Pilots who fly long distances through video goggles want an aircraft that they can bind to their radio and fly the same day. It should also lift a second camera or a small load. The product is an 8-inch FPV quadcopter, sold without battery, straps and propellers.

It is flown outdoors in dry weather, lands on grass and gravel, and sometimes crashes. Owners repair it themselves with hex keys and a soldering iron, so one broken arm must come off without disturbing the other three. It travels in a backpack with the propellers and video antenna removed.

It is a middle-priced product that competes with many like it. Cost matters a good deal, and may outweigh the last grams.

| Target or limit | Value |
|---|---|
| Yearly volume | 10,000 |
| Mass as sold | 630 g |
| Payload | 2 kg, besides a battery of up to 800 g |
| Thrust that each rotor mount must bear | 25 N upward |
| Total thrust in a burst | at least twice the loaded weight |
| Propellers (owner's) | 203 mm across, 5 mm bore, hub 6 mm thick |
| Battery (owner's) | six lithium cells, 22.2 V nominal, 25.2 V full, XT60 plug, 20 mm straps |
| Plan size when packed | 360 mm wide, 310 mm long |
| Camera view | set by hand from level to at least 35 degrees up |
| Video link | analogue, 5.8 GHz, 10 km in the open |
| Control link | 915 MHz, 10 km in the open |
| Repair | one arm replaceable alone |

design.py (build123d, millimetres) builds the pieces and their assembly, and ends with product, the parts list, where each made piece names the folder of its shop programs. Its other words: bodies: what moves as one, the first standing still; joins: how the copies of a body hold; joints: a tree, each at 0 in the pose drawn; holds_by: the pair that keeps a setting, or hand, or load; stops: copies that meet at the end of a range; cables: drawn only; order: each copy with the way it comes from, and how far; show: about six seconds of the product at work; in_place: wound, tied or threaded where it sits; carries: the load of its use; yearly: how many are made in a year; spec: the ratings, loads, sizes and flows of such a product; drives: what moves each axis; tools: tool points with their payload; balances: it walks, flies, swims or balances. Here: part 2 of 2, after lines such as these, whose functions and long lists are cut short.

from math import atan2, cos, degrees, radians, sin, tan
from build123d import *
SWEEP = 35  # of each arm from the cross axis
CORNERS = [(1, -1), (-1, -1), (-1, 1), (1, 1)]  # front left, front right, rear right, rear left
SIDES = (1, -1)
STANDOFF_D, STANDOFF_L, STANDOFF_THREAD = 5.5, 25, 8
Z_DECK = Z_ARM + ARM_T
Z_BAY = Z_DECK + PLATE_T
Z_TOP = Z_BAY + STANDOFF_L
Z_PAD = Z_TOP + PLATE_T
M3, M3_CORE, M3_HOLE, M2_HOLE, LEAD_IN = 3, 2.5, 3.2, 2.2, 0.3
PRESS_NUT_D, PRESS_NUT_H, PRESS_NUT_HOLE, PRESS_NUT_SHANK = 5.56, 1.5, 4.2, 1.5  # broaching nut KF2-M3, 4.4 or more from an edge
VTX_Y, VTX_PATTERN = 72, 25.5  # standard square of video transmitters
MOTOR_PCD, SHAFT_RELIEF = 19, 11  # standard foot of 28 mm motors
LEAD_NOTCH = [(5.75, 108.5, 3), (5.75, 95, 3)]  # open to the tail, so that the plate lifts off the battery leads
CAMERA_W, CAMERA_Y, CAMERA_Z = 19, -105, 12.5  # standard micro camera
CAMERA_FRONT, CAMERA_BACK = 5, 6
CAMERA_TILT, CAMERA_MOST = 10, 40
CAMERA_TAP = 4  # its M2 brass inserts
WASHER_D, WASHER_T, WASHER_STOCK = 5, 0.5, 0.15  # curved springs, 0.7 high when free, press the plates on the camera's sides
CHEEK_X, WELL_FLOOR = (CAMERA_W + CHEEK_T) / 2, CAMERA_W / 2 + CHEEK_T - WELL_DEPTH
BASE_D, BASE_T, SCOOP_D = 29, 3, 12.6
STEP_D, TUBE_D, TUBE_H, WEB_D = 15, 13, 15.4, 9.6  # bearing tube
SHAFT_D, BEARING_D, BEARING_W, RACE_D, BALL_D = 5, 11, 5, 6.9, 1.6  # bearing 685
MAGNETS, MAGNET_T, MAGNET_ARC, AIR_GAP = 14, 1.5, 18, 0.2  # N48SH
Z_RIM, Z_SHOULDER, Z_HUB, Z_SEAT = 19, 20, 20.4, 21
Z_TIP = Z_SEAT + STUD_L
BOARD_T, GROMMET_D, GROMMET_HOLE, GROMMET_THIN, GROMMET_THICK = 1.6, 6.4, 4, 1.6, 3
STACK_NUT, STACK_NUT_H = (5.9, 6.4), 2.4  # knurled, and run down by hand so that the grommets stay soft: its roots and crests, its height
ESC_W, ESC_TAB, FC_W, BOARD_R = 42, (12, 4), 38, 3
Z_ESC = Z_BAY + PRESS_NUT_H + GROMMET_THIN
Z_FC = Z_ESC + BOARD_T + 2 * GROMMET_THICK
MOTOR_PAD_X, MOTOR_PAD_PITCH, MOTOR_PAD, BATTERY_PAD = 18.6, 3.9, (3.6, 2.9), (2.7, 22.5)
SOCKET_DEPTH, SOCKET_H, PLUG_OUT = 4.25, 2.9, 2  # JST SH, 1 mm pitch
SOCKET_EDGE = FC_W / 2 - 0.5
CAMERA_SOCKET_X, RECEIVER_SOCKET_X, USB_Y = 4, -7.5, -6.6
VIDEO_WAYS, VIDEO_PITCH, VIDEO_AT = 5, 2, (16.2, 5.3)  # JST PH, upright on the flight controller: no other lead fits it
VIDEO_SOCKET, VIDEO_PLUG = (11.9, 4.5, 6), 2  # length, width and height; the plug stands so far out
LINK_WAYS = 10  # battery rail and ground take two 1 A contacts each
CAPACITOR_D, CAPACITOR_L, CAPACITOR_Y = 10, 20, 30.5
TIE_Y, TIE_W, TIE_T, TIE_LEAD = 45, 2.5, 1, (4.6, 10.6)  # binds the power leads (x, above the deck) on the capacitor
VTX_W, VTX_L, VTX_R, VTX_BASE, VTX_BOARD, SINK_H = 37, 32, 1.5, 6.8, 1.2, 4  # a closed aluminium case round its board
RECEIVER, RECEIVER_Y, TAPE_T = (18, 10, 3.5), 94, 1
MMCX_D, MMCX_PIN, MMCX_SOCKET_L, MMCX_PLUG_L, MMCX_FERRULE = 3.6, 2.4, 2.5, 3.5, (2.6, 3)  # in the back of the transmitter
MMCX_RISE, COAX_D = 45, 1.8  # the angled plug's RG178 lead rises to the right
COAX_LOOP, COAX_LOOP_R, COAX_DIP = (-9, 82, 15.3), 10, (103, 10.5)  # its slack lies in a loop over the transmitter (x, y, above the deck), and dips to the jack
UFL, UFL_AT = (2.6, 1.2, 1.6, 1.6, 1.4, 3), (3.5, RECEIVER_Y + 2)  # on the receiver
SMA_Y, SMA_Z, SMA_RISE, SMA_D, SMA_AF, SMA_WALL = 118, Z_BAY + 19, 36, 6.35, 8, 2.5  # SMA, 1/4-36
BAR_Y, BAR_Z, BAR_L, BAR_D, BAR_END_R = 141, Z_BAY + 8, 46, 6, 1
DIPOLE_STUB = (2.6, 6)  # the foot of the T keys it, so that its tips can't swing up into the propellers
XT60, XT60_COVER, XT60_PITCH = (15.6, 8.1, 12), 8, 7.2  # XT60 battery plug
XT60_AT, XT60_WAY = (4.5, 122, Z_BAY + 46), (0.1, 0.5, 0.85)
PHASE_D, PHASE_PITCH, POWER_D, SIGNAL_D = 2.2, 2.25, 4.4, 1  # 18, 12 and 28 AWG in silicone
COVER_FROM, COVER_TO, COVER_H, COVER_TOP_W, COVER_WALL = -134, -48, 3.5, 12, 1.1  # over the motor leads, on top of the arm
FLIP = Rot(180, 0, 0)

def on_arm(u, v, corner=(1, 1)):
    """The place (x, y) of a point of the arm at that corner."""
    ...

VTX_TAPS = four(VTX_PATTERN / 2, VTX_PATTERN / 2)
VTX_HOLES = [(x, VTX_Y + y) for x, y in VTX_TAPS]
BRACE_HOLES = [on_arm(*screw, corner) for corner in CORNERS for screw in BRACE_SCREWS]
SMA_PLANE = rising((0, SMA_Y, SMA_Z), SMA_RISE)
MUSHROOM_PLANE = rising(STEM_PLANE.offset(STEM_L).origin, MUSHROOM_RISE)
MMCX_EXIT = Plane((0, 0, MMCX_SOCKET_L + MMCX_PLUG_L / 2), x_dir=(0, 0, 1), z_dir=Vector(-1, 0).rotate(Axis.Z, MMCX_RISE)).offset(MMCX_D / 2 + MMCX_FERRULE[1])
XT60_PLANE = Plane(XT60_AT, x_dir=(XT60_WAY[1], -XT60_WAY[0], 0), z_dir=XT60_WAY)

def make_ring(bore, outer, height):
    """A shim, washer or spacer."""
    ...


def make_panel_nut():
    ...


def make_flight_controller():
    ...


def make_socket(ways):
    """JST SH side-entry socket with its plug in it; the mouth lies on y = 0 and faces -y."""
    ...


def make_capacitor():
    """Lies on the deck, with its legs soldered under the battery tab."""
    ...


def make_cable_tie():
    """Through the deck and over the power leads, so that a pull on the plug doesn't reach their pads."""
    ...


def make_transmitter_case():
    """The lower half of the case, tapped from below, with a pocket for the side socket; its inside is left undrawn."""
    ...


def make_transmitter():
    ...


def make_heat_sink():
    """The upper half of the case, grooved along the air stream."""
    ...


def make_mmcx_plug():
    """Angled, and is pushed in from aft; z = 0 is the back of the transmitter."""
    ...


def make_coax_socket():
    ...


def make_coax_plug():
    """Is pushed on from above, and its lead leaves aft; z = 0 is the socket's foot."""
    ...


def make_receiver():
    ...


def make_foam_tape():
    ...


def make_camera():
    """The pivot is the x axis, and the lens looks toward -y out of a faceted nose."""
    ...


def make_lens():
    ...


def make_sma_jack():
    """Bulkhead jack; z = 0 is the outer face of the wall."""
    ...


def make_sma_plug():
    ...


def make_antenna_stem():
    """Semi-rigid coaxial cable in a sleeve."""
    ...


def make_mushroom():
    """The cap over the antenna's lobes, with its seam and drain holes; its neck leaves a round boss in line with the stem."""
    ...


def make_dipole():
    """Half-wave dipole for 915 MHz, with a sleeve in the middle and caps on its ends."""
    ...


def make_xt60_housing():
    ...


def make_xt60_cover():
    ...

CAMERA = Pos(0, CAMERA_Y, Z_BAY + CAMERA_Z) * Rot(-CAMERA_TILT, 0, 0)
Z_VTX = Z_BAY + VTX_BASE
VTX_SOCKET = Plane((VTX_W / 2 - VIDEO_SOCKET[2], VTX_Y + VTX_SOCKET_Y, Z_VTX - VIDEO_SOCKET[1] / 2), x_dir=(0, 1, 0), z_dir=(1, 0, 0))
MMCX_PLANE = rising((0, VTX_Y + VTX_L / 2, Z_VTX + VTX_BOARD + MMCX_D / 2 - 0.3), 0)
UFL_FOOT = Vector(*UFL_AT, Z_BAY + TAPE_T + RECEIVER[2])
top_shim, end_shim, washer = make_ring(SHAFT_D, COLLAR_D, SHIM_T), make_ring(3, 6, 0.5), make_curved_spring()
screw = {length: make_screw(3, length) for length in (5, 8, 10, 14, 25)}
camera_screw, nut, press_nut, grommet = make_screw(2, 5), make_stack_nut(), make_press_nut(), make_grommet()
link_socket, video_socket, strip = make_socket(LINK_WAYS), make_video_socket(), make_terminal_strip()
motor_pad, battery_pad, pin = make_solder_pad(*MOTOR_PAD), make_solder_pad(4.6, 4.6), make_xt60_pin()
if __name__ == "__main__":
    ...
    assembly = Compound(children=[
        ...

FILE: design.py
        Pos(0, -ESC_W / 2, Z_ESC) * Rot(0, 180, 0) * link_socket,  # Speed controller socket-1
        Pos(0, CAPACITOR_Y, Z_BAY + CAPACITOR_D / 2) * make_capacitor(),  # Capacitor-1
        Pos(0, TIE_Y, Z_BAY) * make_cable_tie(),  # Cable tie-1
        Pos(0, 0, Z_FC) * make_flight_controller(),  # Flight controller-1
        Pos(0, -SOCKET_EDGE, Z_FC) * Rot(0, 180, 0) * link_socket,  # Link socket-1
        Pos(CAMERA_SOCKET_X, -SOCKET_EDGE, Z_FC + BOARD_T) * make_socket(3),  # Camera socket-1
        Pos(*VIDEO_AT, Z_FC + BOARD_T) * Rot(0, 0, 90) * video_socket,  # Video socket-1
        Pos(RECEIVER_SOCKET_X, SOCKET_EDGE, Z_FC + BOARD_T) * Rot(0, 0, 180) * make_socket(4),  # Receiver socket-1
        *[Pos(x, y, Z_DECK) * FLIP * screw[8] for x, y in VTX_HOLES],  # Transmitter screw
        Pos(0, VTX_Y, Z_BAY) * make_transmitter_case(),  # Transmitter case-1
        Pos(0, VTX_Y, Z_VTX) * make_transmitter(),  # Video transmitter-1
        Pos(0, VTX_Y, Z_VTX + VTX_BOARD) * make_heat_sink(),  # Transmitter heat sink-1
        VTX_SOCKET.location * video_socket,  # Transmitter socket-1
        Pos(0, RECEIVER_Y, Z_BAY) * make_foam_tape(),  # Foam tape-1
        Pos(0, RECEIVER_Y, Z_BAY + TAPE_T) * make_receiver(),  # Receiver-1
        MMCX_PLANE.location * make_ring(MMCX_PIN, MMCX_D, MMCX_SOCKET_L),  # Transmitter antenna socket-1
        MMCX_PLANE.location * make_mmcx_plug(),  # Antenna lead plug-1
        Pos(UFL_FOOT) * make_coax_socket(),  # Receiver antenna socket-1
        Pos(UFL_FOOT) * make_coax_plug(),  # Dipole plug-1
        CAMERA * make_camera(),  # Camera-1
        CAMERA * make_lens(),  # Lens-1
        *[CAMERA * Pos(side * WELL_FLOOR, 0, 0) * Rot(0, side * 90, 0) * washer for side in SIDES],  # Camera washer
        *[CAMERA * Pos(side * (WELL_FLOOR + WASHER_T), 0, 0) * Rot(0, side * 90, 0) * camera_screw for side in SIDES],  # Camera screw
        SMA_PLANE.location * make_sma_jack(),  # SMA jack-1
        SMA_PLANE.location * make_panel_nut(),  # SMA nut-1
        SMA_PLANE.location * make_sma_plug(),  # Antenna plug-1
        make_antenna_stem(),  # Antenna stem-1
        MUSHROOM_PLANE.location * make_mushroom(),  # Antenna cap-1
        Pos(0, BAR_Y, BAR_Z) * make_dipole(),  # Dipole-1
        XT60_PLANE.offset(XT60_COVER).location * make_xt60_housing(),  # XT60 housing-1
        XT60_PLANE.offset(XT60_COVER).location * make_xt60_cover(),  # XT60 cover-1
        *[XT60_PLANE.offset(XT60_COVER).location * Pos(side * XT60_PITCH / 2, 0) * pin for side in SIDES],  # XT60 pin
    ])


# Cables: each is a run of (point, direction)

INSULATION = {"black": "#161616", "red": "#e0301e", "white": "#eeeeee", "yellow": "#f0c020", "green": "#2a8a3a", "brown": "#b98a5a"}


def bay(x, y, above):
    return x, y, Z_BAY + above


def cable(d, colour, run, first="frame"):
    return {"d": d, "finish": f"{INSULATION[colour]} plastic", "through": [[first if k == 0 else "frame", list(at), list(way)] for k, (at, way) in enumerate(run)]}


def loom(colours, run, first="frame", d=SIGNAL_D):
    """Wires side by side, spread level and square to their way."""
    def aside(at, way, by):
        return Vector(at) + Vector(way).cross(Vector(UP)).normalized() * by
    return [cable(d, colour, [(aside(at, way, k - (len(colours) - 1) / 2), way) for at, way in run], first) for k, colour in enumerate(colours)]


def phase_lead(corner, k):
    """From the winding along the arm, in between the boards, and round the grommet to its pad."""
    i, j = corner
    v, lane, pad, high = k * PHASE_PITCH, 7.65 - k * PHASE_PITCH, (1.5 - k) * MOTOR_PAD_PITCH, Z_ESC + BOARD_T + 1.1 + PHASE_D / 2
    inward = lambda rise=0: (-i * cos(radians(SWEEP)), -j * sin(radians(SWEEP)), rise)
    low, end = Z_DECK + PHASE_D / 2 + 0.05, MOTOR_PAD_X - 1.5
    bend = [((i * (end - (end - lane) * cos(a)), j * (pad + (end - lane) * (1 - sin(a))), high), (i * sin(a), -j * cos(a), 0)) for a in map(radians, (0, 45, 90))]
    return cable(PHASE_D, "black", [((*on_arm(-11, v, corner), Z_DECK + 3), inward(-0.3)), ((*on_arm(-22, v, corner), low), inward()), ((*on_arm(COVER_TO, v, corner), low), inward()),
                                    ((*on_arm(COVER_FROM - 1, v, corner), low), inward()), ((*on_arm(-145, v, corner), Z_BAY + 3.3), inward(0.8)),
                                    ((*on_arm(-155 - k, v, corner), high), inward()), *bend])


def power_lead(side, colour):
    x, y = BATTERY_PAD
    return cable(POWER_D, colour, [((side * x, y, Z_ESC + BOARD_T + 3.4), (side * 0.4, 1, 0.3)), (bay(side * 5.3, 33, 10.4), AFT), (bay(side * TIE_LEAD[0], TIE_Y, TIE_LEAD[1]), (side * 0.1, 1, 0.2)),
                                   (bay(side * 11, 64, 17.5), (0, 1, 0.2)), (bay(side * 7, 84, 19.5), (-side * 0.3, 1, 0.1)),
                                   ((side * 2.4, LEAD_NOTCH[1][1] + 4.8, Z_TOP + 1), (0, 1, 1)), (XT60_PLANE.from_local_coords((side * XT60_PITCH / 2, 0, 0)), XT60_WAY),
                                   (XT60_PLANE.from_local_coords((side * XT60_PITCH / 2, 0, XT60_COVER - 4)), XT60_WAY)])


def video_lead(k, colour):
    """Up out of the flight controller's plug, aft under the top plate, over the transmitter and round into its side; k counts from the middle wire, aft."""
    (x, y), out, top = VIDEO_AT, VIDEO_SOCKET[2] + VIDEO_PLUG, Z_FC + BOARD_T + VIDEO_SOCKET[2] + VIDEO_PLUG
    lane, start = x + (k - 2) * SIGNAL_D, y + k * VIDEO_PITCH
    return cable(SIGNAL_D, colour, [((x, start, top), UP), ((lane, start + 5, top + 3.6), AFT), (bay(lane - 1, 24, 20.5), (-0.4, 1, -0.3)), (bay(5 + k, 39, 18.5), (-0.2, 1, -0.1)),
                                    (bay(3 + k, 66, 14), (0.1, 1, -0.1)), (bay(12, 83 - k, 13.2), (1, 0.4, 0)), (bay(20.5, 85 - k, 12.5), (1, 0, -0.4)), (bay(24.5, 80.5 - 1.5 * k, 8.2), (0, -0.6, -1)),
                                    (VTX_SOCKET.from_local_coords((-k * VIDEO_PITCH, 0, out)), (-1, 0, 0))])


def antenna_lead():
    """Out of the angled plug, round its loop between the transmitter and the battery leads, and aft over the plug into the jack."""
    (x, y, above), r, start = COAX_LOOP, COAX_LOOP_R, Plane(MMCX_PLANE.location * MMCX_EXIT.location)
    loop = [(bay(x + r * cos(a), y + r * sin(a), above), (-sin(a), cos(a), 0)) for a in map(radians, range(135, 361, 45))]
    return cable(COAX_D, "brown", [(start.origin, start.z_dir), *loop, (bay(x + r, y + r, above - 1), (0, 1, -0.3)),
                                   (bay(0, *COAX_DIP), AFT), (SMA_PLANE.offset(-SMA_WALL - 8).origin, SMA_PLANE.z_dir)])


AFT, FORWARD = (0, 1, 0), (0, -1, 0)
PLUG_Y, PLUG_Z = SOCKET_EDGE + PLUG_OUT, Z_FC + BOARD_T + SOCKET_H / 2
CAMERA_PLUG = Plane(CAMERA).from_local_coords((0, CAMERA_BACK + 2, 5))
ROTORS = ["front left rotor", "front right rotor", "rear right rotor", "rear left rotor"]
SPIN = [-1, 1, -1, 1]  # diagonal rotors turn the same way
UP, DOWN = [0, 0, 1], [0, 0, -1]
PLATE = {"material": "aluminium 6061-T6", "finish": "black anodised"}
MOTOR = "brushless outrunner motor 2812, 1050 KV, shaft 5, stud 12, 25.2 V 45 A, dynamically balanced"
ESC = "four-in-one brushless speed controller 60 A, 3 to 6 cells, 30.5 mm"
VTX = "video transmitter 5.8 GHz 2.5 W, 7 to 26 V, with heat sink"
ANTENNA = "mushroom antenna 5.8 GHz, SMA, 180 mm"
PLUG = "XT60 male plug with cover, 60 A"
RADIO = "radio receiver 915 MHz, 5 V 0.5 W, sleeved"
FPV_CAMERA = "micro FPV camera 19 mm, 5 V 0.6 W"


def copies(name, *numbers):
    """Copies by their numbers, or 1 to n."""
    return [f"{name}-{n}" for n in (numbers if len(numbers) > 1 else range(1, numbers[0] + 1))]


def rotor_parts(n):
    return ([f"{name}-{n}" for name in ("Bell", "Flux ring", "Shaft", "O-ring", "Top shim", "End shim", "Shaft screw")] + copies("Bearing inner ring", n, n + 4)
            + [f"Magnet-{(n - 1) * MAGNETS + k + 1}" for k in range(MAGNETS)])


def stator_parts(n):
    return [f"{name}-{n}" for name in ("Motor base", "Stator core", "Stator winding")] + copies("Bearing outer ring", n, n + 4)


def brace_nuts(n):
    """Press nuts 1 to 8 are the deck's."""
    return [f"Press nut-{k}" for k, (x, _) in enumerate(BRACE_HOLES, 9) if x * SIDES[n - 1] > 0]


def put(what, way=UP, travel=40, **more):
    return {"put": [what] if isinstance(what, str) else what, "from": list(way), "travel": travel, **more}


def bought(name, material, finish, grams, **more):
    return {"bought": name, "material": material, "finish": finish, "grams": grams, **more}


def black(name):
    return {"bought": name, "finish": "blackened steel"}


def thread(male, d, pitch, start, end):
    return {"male": male, "d": d, "pitch": pitch, "from": list(start), "to": list(end)}


def sma_thread(male, start, end):
    return [thread(male, SMA_D, 0.706, (0, 0, start), (0, 0, end))]


product = {
    "name": "8-inch FPV quadcopter",
    "yearly": 10000,
    "pieces": {
        "Deck": {"folder": "deck", **PLATE},
        "Clamp plate": {"folder": "clamp_plate", **PLATE},
        "Top plate": {"folder": "top_plate", **PLATE},
        "Nose skid": {"folder": "nose_skid", **PLATE},
        "Arm": {"folder": "arm", **PLATE, "material": "aluminium 7075-T6"},
        "Brace": {"folder": "brace", **PLATE},
        "Left camera plate": {"folder": "left_camera_plate", "material": "PA6-GF30", "finish": "black plastic"},
        "Right camera plate": {"folder": "right_camera_plate", "material": "PA6-GF30", "finish": "black plastic"},
        "Lead cover": {"folder": "lead_cover", "material": "ASA", "finish": "#85878a plastic"},
        "Standoff": {"folder": "standoff", "material": "aluminium 6061-T6", "finish": "black anodised",
                     "threads": [{"male": False, "d": 3, "pitch": 0.5, "from": [0, 0, a], "to": [0, 0, b]} for a, b in ((0, STANDOFF_THREAD), (STANDOFF_L, STANDOFF_L - STANDOFF_THREAD))]},
        "Side pad": {"folder": "side_pad", "material": "rubber", "finish": "black rubber"},
        "Rear pad": {"folder": "rear_pad", "material": "rubber", "finish": "black rubber"},
        "Tail mount": {"folder": "tail_mount", "material": "TPU", "finish": "black plastic"},
        "Flight controller": {"folder": "flight_controller", "material": "FR4", "finish": "black plastic"},
        "Motor base": bought(MOTOR, "aluminium 7075", "black anodised", 4.5, threads=[thread(False, M3, 0.5, hole.position, hole.position + Vector(0, 0, BASE_T)) for hole in PolarLocations(MOTOR_PCD / 2, 4, 45)]),
        "Stator core": bought(MOTOR, "silicon steel", "dark grey paint", 21),
        "Stator winding": bought(MOTOR, "copper", "#7d2f16 paint", 16),
        "Bell": bought(MOTOR, "aluminium 7075", "black anodised", 5.2),
        "Flux ring": bought(MOTOR, "steel", "blackened steel", 17),
        "Magnet": bought(MOTOR, "neodymium", "dark grey paint", 0.63),
        "Shaft": bought(MOTOR, "stainless steel", "stainless steel", 4.6, threads=[thread(True, SHAFT_D, 0.8, (0, 0, Z_SEAT), (0, 0, Z_TIP))]),
        "Bearing outer ring": bought(MOTOR, "bearing steel", "steel", 1.4),  # shielded; balls, cage and shields are drawn as part of this ring
        "Bearing inner ring": bought(MOTOR, "bearing steel", "steel", 0.6),
        "O-ring": bought(MOTOR, "rubber NBR", "black rubber", 0.02),
        "Top shim": bought(MOTOR, "steel", "steel", 0.03),
        "End shim": bought(MOTOR, "steel", "steel", 0.08),
        "Shaft screw": bought(MOTOR, "steel", "blackened steel", 0.45),
        # Screws into nuts, standoffs, motor bases and the transmitter go in with medium thread lock, and come out with a key.
        "Motor screw": black("ISO7380 M3x8"),
        "Press nut": bought("knurled broaching nut KF2-M3, hardened steel", "steel", "blackened steel", 0.27, threads=[thread(False, M3, 0.5, (0, 0, PRESS_NUT_H), (0, 0, -PRESS_NUT_SHANK))]),
        "Arm screw": black("ISO7380 M3x10"),
        "Post screw": black("ISO7380 M3x14"),
        "Nose screw": black("ISO7380 M3x10"),
        "Tail screw": black("ISO7380 M3x8"),
        "Top screw": black("ISO7380 M3x8"),
        "Brace screw": black("ISO7380 M3x8"),
        "Stack screw": black("ISO7380 M3x25"),
        "Stack nut": bought("knurled thumb nut M3, 6.4 x 2.4", "aluminium", "aluminium", 0.15, threads=[thread(False, M3, 0.5, (0, 0, 0), (0, 0, STACK_NUT_H))]),
        "Transmitter screw": black("ISO7380 M3x8"),
        "Camera screw": bought("button head socket screw M2 x 5", "steel", "blackened steel", 0.17, threads=[thread(True, 2, 0.4, (0, 0, 0), (0, 0, -5))]),
        "Camera washer": bought("curved spring washer 2.2 x 5 x 0.15, free height 0.7, 12 N at 0.5", "spring steel", "blackened steel", 0.02),
        "Grommet": bought("silicone damping grommet M3 for a 4 mm hole", "silicone", "black rubber", 0.15),
        "Speed controller": bought(ESC, "FR4", "black plastic", 13),
        "Motor pad": bought(ESC, "tin", "chrome", 0.1),  # the solder on the pads is listed with the controller
        "Terminal strip": bought(ESC, "PA6", "#dcdddf plastic", 0.2),
        "Battery pad": bought(ESC, "tin", "chrome", 0.2),
        "Speed controller socket": bought(ESC, "PA6", "white plastic", 0.2),
        "Capacitor": bought("electrolytic capacitor 1000 uF 35 V, low ESR, 10 x 20", "aluminium", "black plastic", 2.6),
        "Cable tie": bought("cable tie 2.5 x 100, 80 N", "PA6", "black plastic", 0.2, flexible=True),
        "Link socket": bought("JST SH socket with plug, 10 ways", "PA6", "white plastic", 0.2),  # plugs pull out of their sockets; each pair is one piece
        "Camera socket": bought("JST SH socket with plug, 3 ways", "PA6", "white plastic", 0.1),
        "Video socket": bought("JST PH upright socket with plug, 5 ways", "PA6", "white plastic", 0.4),
        "Receiver socket": bought("JST SH socket with plug, 4 ways", "PA6", "white plastic", 0.1),
        "Transmitter case": bought(VTX, "aluminium", "black anodised", 5, threads=[thread(False, M3, 0.5, (x, y, 0), (x, y, VTX_BASE)) for x, y in VTX_TAPS]),
        "Video transmitter": bought(VTX, "FR4", "#5a1512 plastic", 7),
        "Transmitter heat sink": bought(VTX, "aluminium", "black anodised", 6),
        "Transmitter socket": bought(VTX, "PA6", "#f1ead0 plastic", 0.4),
        "Transmitter antenna socket": bought(VTX, "brass", "gold", 0.12),
        "Antenna lead plug": bought("MMCX angled plug, 50 ohm", "brass", "gold", 0.5),
        "Receiver": bought(RADIO, "FR4", "black plastic", 1.2),
        "Receiver antenna socket": bought(RADIO, "brass", "gold", 0.02),
        "Dipole plug": bought("U.FL angled plug, 50 ohm", "brass", "gold", 0.05),  # comes crimped on the dipole's lead
        "Foam tape": bought("double-sided foam tape 1 mm", "foam", "grey plastic", 0.05),
        "Camera": bought(FPV_CAMERA, "ABS", "black plastic", 7, threads=[thread(False, 2, 0.4, (s * CAMERA_W / 2, 0, 0), (s * (CAMERA_W / 2 - CAMERA_TAP), 0, 0)) for s in SIDES]),
        "Lens": bought(FPV_CAMERA, "glass", "#1d2126 plastic", 0.3),
        "SMA jack": bought("SMA bulkhead jack on a coaxial lead of 80 mm", "brass", "gold", 2.5, threads=sma_thread(True, -SMA_WALL, 7)),
        "SMA nut": bought("SMA panel nut 1/4-36", "brass", "gold", 0.4, threads=sma_thread(False, 0, 2)),
        "Antenna plug": bought(ANTENNA, "brass", "gold", 3, threads=sma_thread(False, 3, 7)),
        "Antenna stem": bought(ANTENNA, "copper", "black plastic", 6),
        "Antenna cap": bought(ANTENNA, "ABS", "#2b2c2e plastic", 5.7),
        "Dipole": bought("T dipole antenna 915 MHz", "copper", "black plastic", 2.5),
        "XT60 housing": bought(PLUG, "PA6", "#f5cf1b plastic", 1.2),
        "XT60 cover": bought(PLUG, "PA6", "#77797c plastic", 0.7),
        "XT60 pin": bought(PLUG, "brass", "gold", 1.1),
    },
    "bodies": {
        "frame": ["Deck-1"],
        **{rotor: rotor_parts(n) for n, rotor in enumerate(ROTORS, 1)},
        "camera": ["Camera-1", "Lens-1", *copies("Camera screw", 2), *copies("Camera washer", 2)],
    },
    "joins": [
        *[[nut, "Deck-1", "press"] for nut in copies("Press nut", 8)],
        *[[nut, f"Brace-{n}", "press"] for n in (1, 2) for nut in brace_nuts(n)],
        *[[screw, "Camera-1", "glue"] for screw in copies("Camera screw", 2)],
        *[[f"Lead cover-{n}", f"Arm-{n}", "glue"] for n in range(1, 5)],  # elastic polyurethane adhesive
        *[["Tail mount-1", standoff, "press"] for standoff in copies("Standoff", 7, 8)],
        ["Antenna lead plug-1", "Transmitter antenna socket-1", "press"], ["Dipole plug-1", "Receiver antenna socket-1", "press"],
        *[[pad, "Top plate-1", "glue"] for pad in ("Side pad-1", "Side pad-2", "Rear pad-1")],
        *[[f"{socket} socket-1", "Flight controller-1", "solder"] for socket in ("Link", "Camera", "Video", "Receiver")],
        *[[part, "Speed controller-1", "solder"] for part in ("Capacitor-1", "Speed controller socket-1", *copies("Motor pad", 12), *copies("Battery pad", 2))],
        ["Foam tape-1", "Deck-1", "glue"], ["Receiver-1", "Foam tape-1", "glue"],
        ["Dipole-1", "Tail mount-1", "snap"], ["Cable tie-1", "Deck-1", "tie"],
    ],
    "joints": [
        *[{"name": rotor, "type": "hinge", "on": "frame", "moves": rotor, "at": [*on_arm(0, 0, corner), Z_DECK + TUBE_H / 2], "axis": UP} for rotor, corner in zip(ROTORS, CORNERS)],
        {"name": "camera tilt", "type": "hinge", "on": "frame", "moves": "camera", "at": [0, CAMERA_Y, Z_BAY + CAMERA_Z], "axis": [-1, 0, 0],
         "range": [-CAMERA_TILT, CAMERA_MOST - CAMERA_TILT], "holds_by": ["Left camera plate-1", "Camera-1"]},
    ],
    "stops": [{"joint": "camera tilt", "at": at - CAMERA_TILT, "between": ["Camera-1", "Left camera plate-1"]} for at in (0, CAMERA_MOST)],
    # 9.1 mN m/A at 30 A and 45 A; 1050 rpm/V at 22.2 V
    "drives": [{"joint": rotor, "by": [f"Stator core-{n}", f"Flux ring-{n}"], "rated": 0.27, "peak": 0.41, "speed": 1050 * 22.2 * 6} for n, rotor in enumerate(ROTORS, 1)],
    "tools": [{"on": "Top plate-1", "at": [0, 0, Z_PAD], "payload_kg": 2}],
    "balances": True,
    # Battery rail: six cells, 22.2 V (25.2 V full); XT60 and two 12 AWG leads to the speed controller and its capacitor; the red one wears a woven polyester sleeve 0.5 thick, undrawn, from the tie to the plug. Loaded hover takes 30 A, a burst of 70 N takes 85 A.
    # The rail has no fuse: by the current signal the firmware allows 120 A for 5 s in a minute, holds the r.m.s. current to the plug's 60 A, and warns of low cells.
    # Each motor: one 60 A channel of the speed controller, by three 18 AWG leads, 45 A at the peak of a turn. No brake, encoder or fan; position is read from the idle phase.
    # Link, 10 ways: battery rail and ground on two 1 A contacts each (0.7 A; 1.8 A with both converters at their rating on an 18 V pack), current signal and telemetry up; four throttle signals down.
    # 5 V rail, 60 V 2 A converter behind its own 1 A fuse, 28 V suppressor and diode: camera (0.12 A; from pin 1: 5 V red, ground black, video yellow), receiver (0.1 A; from pin 1: 5 V red, ground black, two serial lines; coaxial lead
    # from its U.FL socket to the dipole), and spare pads for a satellite receiver with compass.
    # 9 V rail, 60 V 2 A converter behind its own 1.5 A fuse and 28 V suppressor: video transmitter (1 A; 9 V, ground, video, its own ground, control; coaxial lead from its MMCX socket to the SMA jack).
    # 3.3 V rail, regulator on the flight controller: processor, gyro, barometer and log memory (0.2 A).
    # Stop: the radio's arming switch, or a lost link, cuts the four throttle signals; the plug isolates the craft.
    "cables": [
        *[phase_lead(corner, k) for corner in CORNERS for k in (-1, 0, 1)],
        power_lead(1, "red"), power_lead(-1, "black"),
        *[cable(0.8, colour, [((x, -ESC_W / 2 - PLUG_OUT, Z_ESC - SOCKET_H / 2), FORWARD), ((x, -27.5, Z_ESC + 2.4), UP), ((x, -PLUG_Y, Z_FC - SOCKET_H / 2), AFT)])
          for x, colour in zip([(LINK_WAYS - 1) / 2 - k for k in range(LINK_WAYS)], ["red"] * 2 + ["black"] * 2 + ["white"] * 4 + ["yellow", "green"])],
        *loom(("red", "black", "yellow"), [(CAMERA_PLUG, Plane(CAMERA).y_dir), (bay(3, -86, 17), (0.7, 1, 0.3)), (bay(13, -76, 19), (0.5, 1, -0.1)), (bay(14.5, -58, 18), (-0.2, 1, 0)),
                                           (bay(5, -42, 15), (-0.2, 1, -0.1)), ((CAMERA_SOCKET_X, -PLUG_Y, PLUG_Z), AFT)], "camera"),
        *[video_lead(k, colour) for k, colour in enumerate(("white", "white", "yellow", "black", "red"), -(VIDEO_WAYS // 2))],
        *loom(("green", "white", "black", "red"), [((RECEIVER_SOCKET_X, PLUG_Y, PLUG_Z), AFT), (bay(-3, 42, 17), (0.1, 1, 0)), (bay(-3, 72, 13.5), AFT), (bay(-6, 88, 13), (0, 1, -0.2)),
                                                   ((-6, RECEIVER_Y + 2, Z_BAY + TAPE_T + RECEIVER[2]), (0, 0.2, -1))]),
        antenna_lead(),
        cable(1.1, "black", [(UFL_FOOT + Vector(0, UFL[5], UFL[1] + UFL[2] / 2), AFT), (bay(1.5, 118, 5.5), AFT), ((0, BAR_Y - DIPOLE_STUB[1], BAR_Z), AFT)]),
    ],
    "order": [
        {"put": ["Clamp plate-1"]},
        *[put(f"Arm-{n}") for n in range(1, 5)],
        {"group": "deck", "steps": [{"put": ["Deck-1"]}, put(copies("Press nut", 8))]},
        put("@deck"),
        put(copies("Arm screw", 4) + copies("Stack screw", 4), DOWN),
        put("Nose skid-1", DOWN),
        put(copies("Standoff", 8)),
        put(copies("Post screw", 4) + copies("Nose screw", 2) + copies("Tail screw", 2), DOWN),
        *[step for n in (1, 2) for step in ({"group": f"brace {n}", "steps": [{"put": [f"Brace-{n}"]}, put(brace_nuts(n), DOWN)]}, put(f"@brace {n}", DOWN))],
        put(copies("Brace screw", 8)),
        *[put(stator_parts(n) + rotor_parts(n)) for n in range(1, 5)],
        put(copies("Motor screw", 16), DOWN),
        put("Foam tape-1"),
        put(["Receiver-1", "Receiver antenna socket-1"]),
        put(["Transmitter case-1", "Video transmitter-1", "Transmitter heat sink-1", "Transmitter socket-1", "Transmitter antenna socket-1"]),
        put(copies("Transmitter screw", 4), DOWN),
        {"group": "tail", "steps": [{"put": ["Tail mount-1"]}, put("SMA jack-1", -SMA_PLANE.z_dir), put("SMA nut-1", SMA_PLANE.z_dir), put("Dipole-1", DOWN)]},
        put("@tail"),
        put("Dipole plug-1", UP, 6),
        put("Antenna lead plug-1", AFT, 4),
        put(["Antenna plug-1", "Antenna stem-1", "Antenna cap-1"], SMA_PLANE.z_dir),
        {"group": "speed controller", "steps": [{"put": ["Speed controller-1", "Speed controller socket-1", *copies("Motor pad", 12), *copies("Terminal strip", 2), *copies("Battery pad", 2)]}, put(copies("Grommet", 4)), put("Capacitor-1", DOWN)]},
        put("@speed controller"),
        put(["XT60 housing-1", "XT60 cover-1", *copies("XT60 pin", 2)], XT60_WAY),  # a ready-made pigtail, which comes in with the speed controller
        put(copies("Lead cover", 4)),
        {"put": ["Cable tie-1"], "in_place": "tied"},
        {"group": "flight controller", "steps": [{"put": ["Flight controller-1"]}, put(["Camera socket-1", "Video socket-1", "Receiver socket-1"]), put("Link socket-1", DOWN), put(copies("Grommet", 5, 6, 7, 8), DOWN)]},
        put("@flight controller"),
        put(copies("Stack nut", 4)),
        put(["Left camera plate-1", "Right camera plate-1"]),
        put(["Camera-1", "Lens-1"]),
        *[put(f"{name}-{n}", (side, 0, 0), 15) for n, side in enumerate(SIDES, 1) for name in ("Camera washer", "Camera screw")],
        put("Top plate-1"),  # once the electrics are tested; the battery leads drop into its notch
        put(copies("Top screw", 8)),
        put(["Side pad-1", "Side pad-2", "Rear pad-1"]),
    ],
    "show": [
        {"move": {"camera tilt": -CAMERA_TILT}, "seconds": 0.7},
        {"move": {"camera tilt": CAMERA_MOST - CAMERA_TILT}, "seconds": 1},
        {"move": {"camera tilt": 0}, "seconds": 0.5},
        {"move": {rotor: 360 * way for rotor, way in zip(ROTORS, SPIN)}, "seconds": 1.5},
        {"move": {rotor: 1800 * way for rotor, way in zip(ROTORS, SPIN)}, "seconds": 2.5, "steady": True},
    ],
    "carries": [{"on": ["Side pad-1", "Side pad-2", "Rear pad-1"], "newtons": 28}],  # an 800 g battery and the 2 kg payload
    "spec": {"grams": 630, "volts": 22.2, "loads": [{"on": base, "newtons": 25, "way": UP} for base in copies("Motor base", 4)]},  # an 8-inch propeller's thrust at the motor's 45 A peak
}
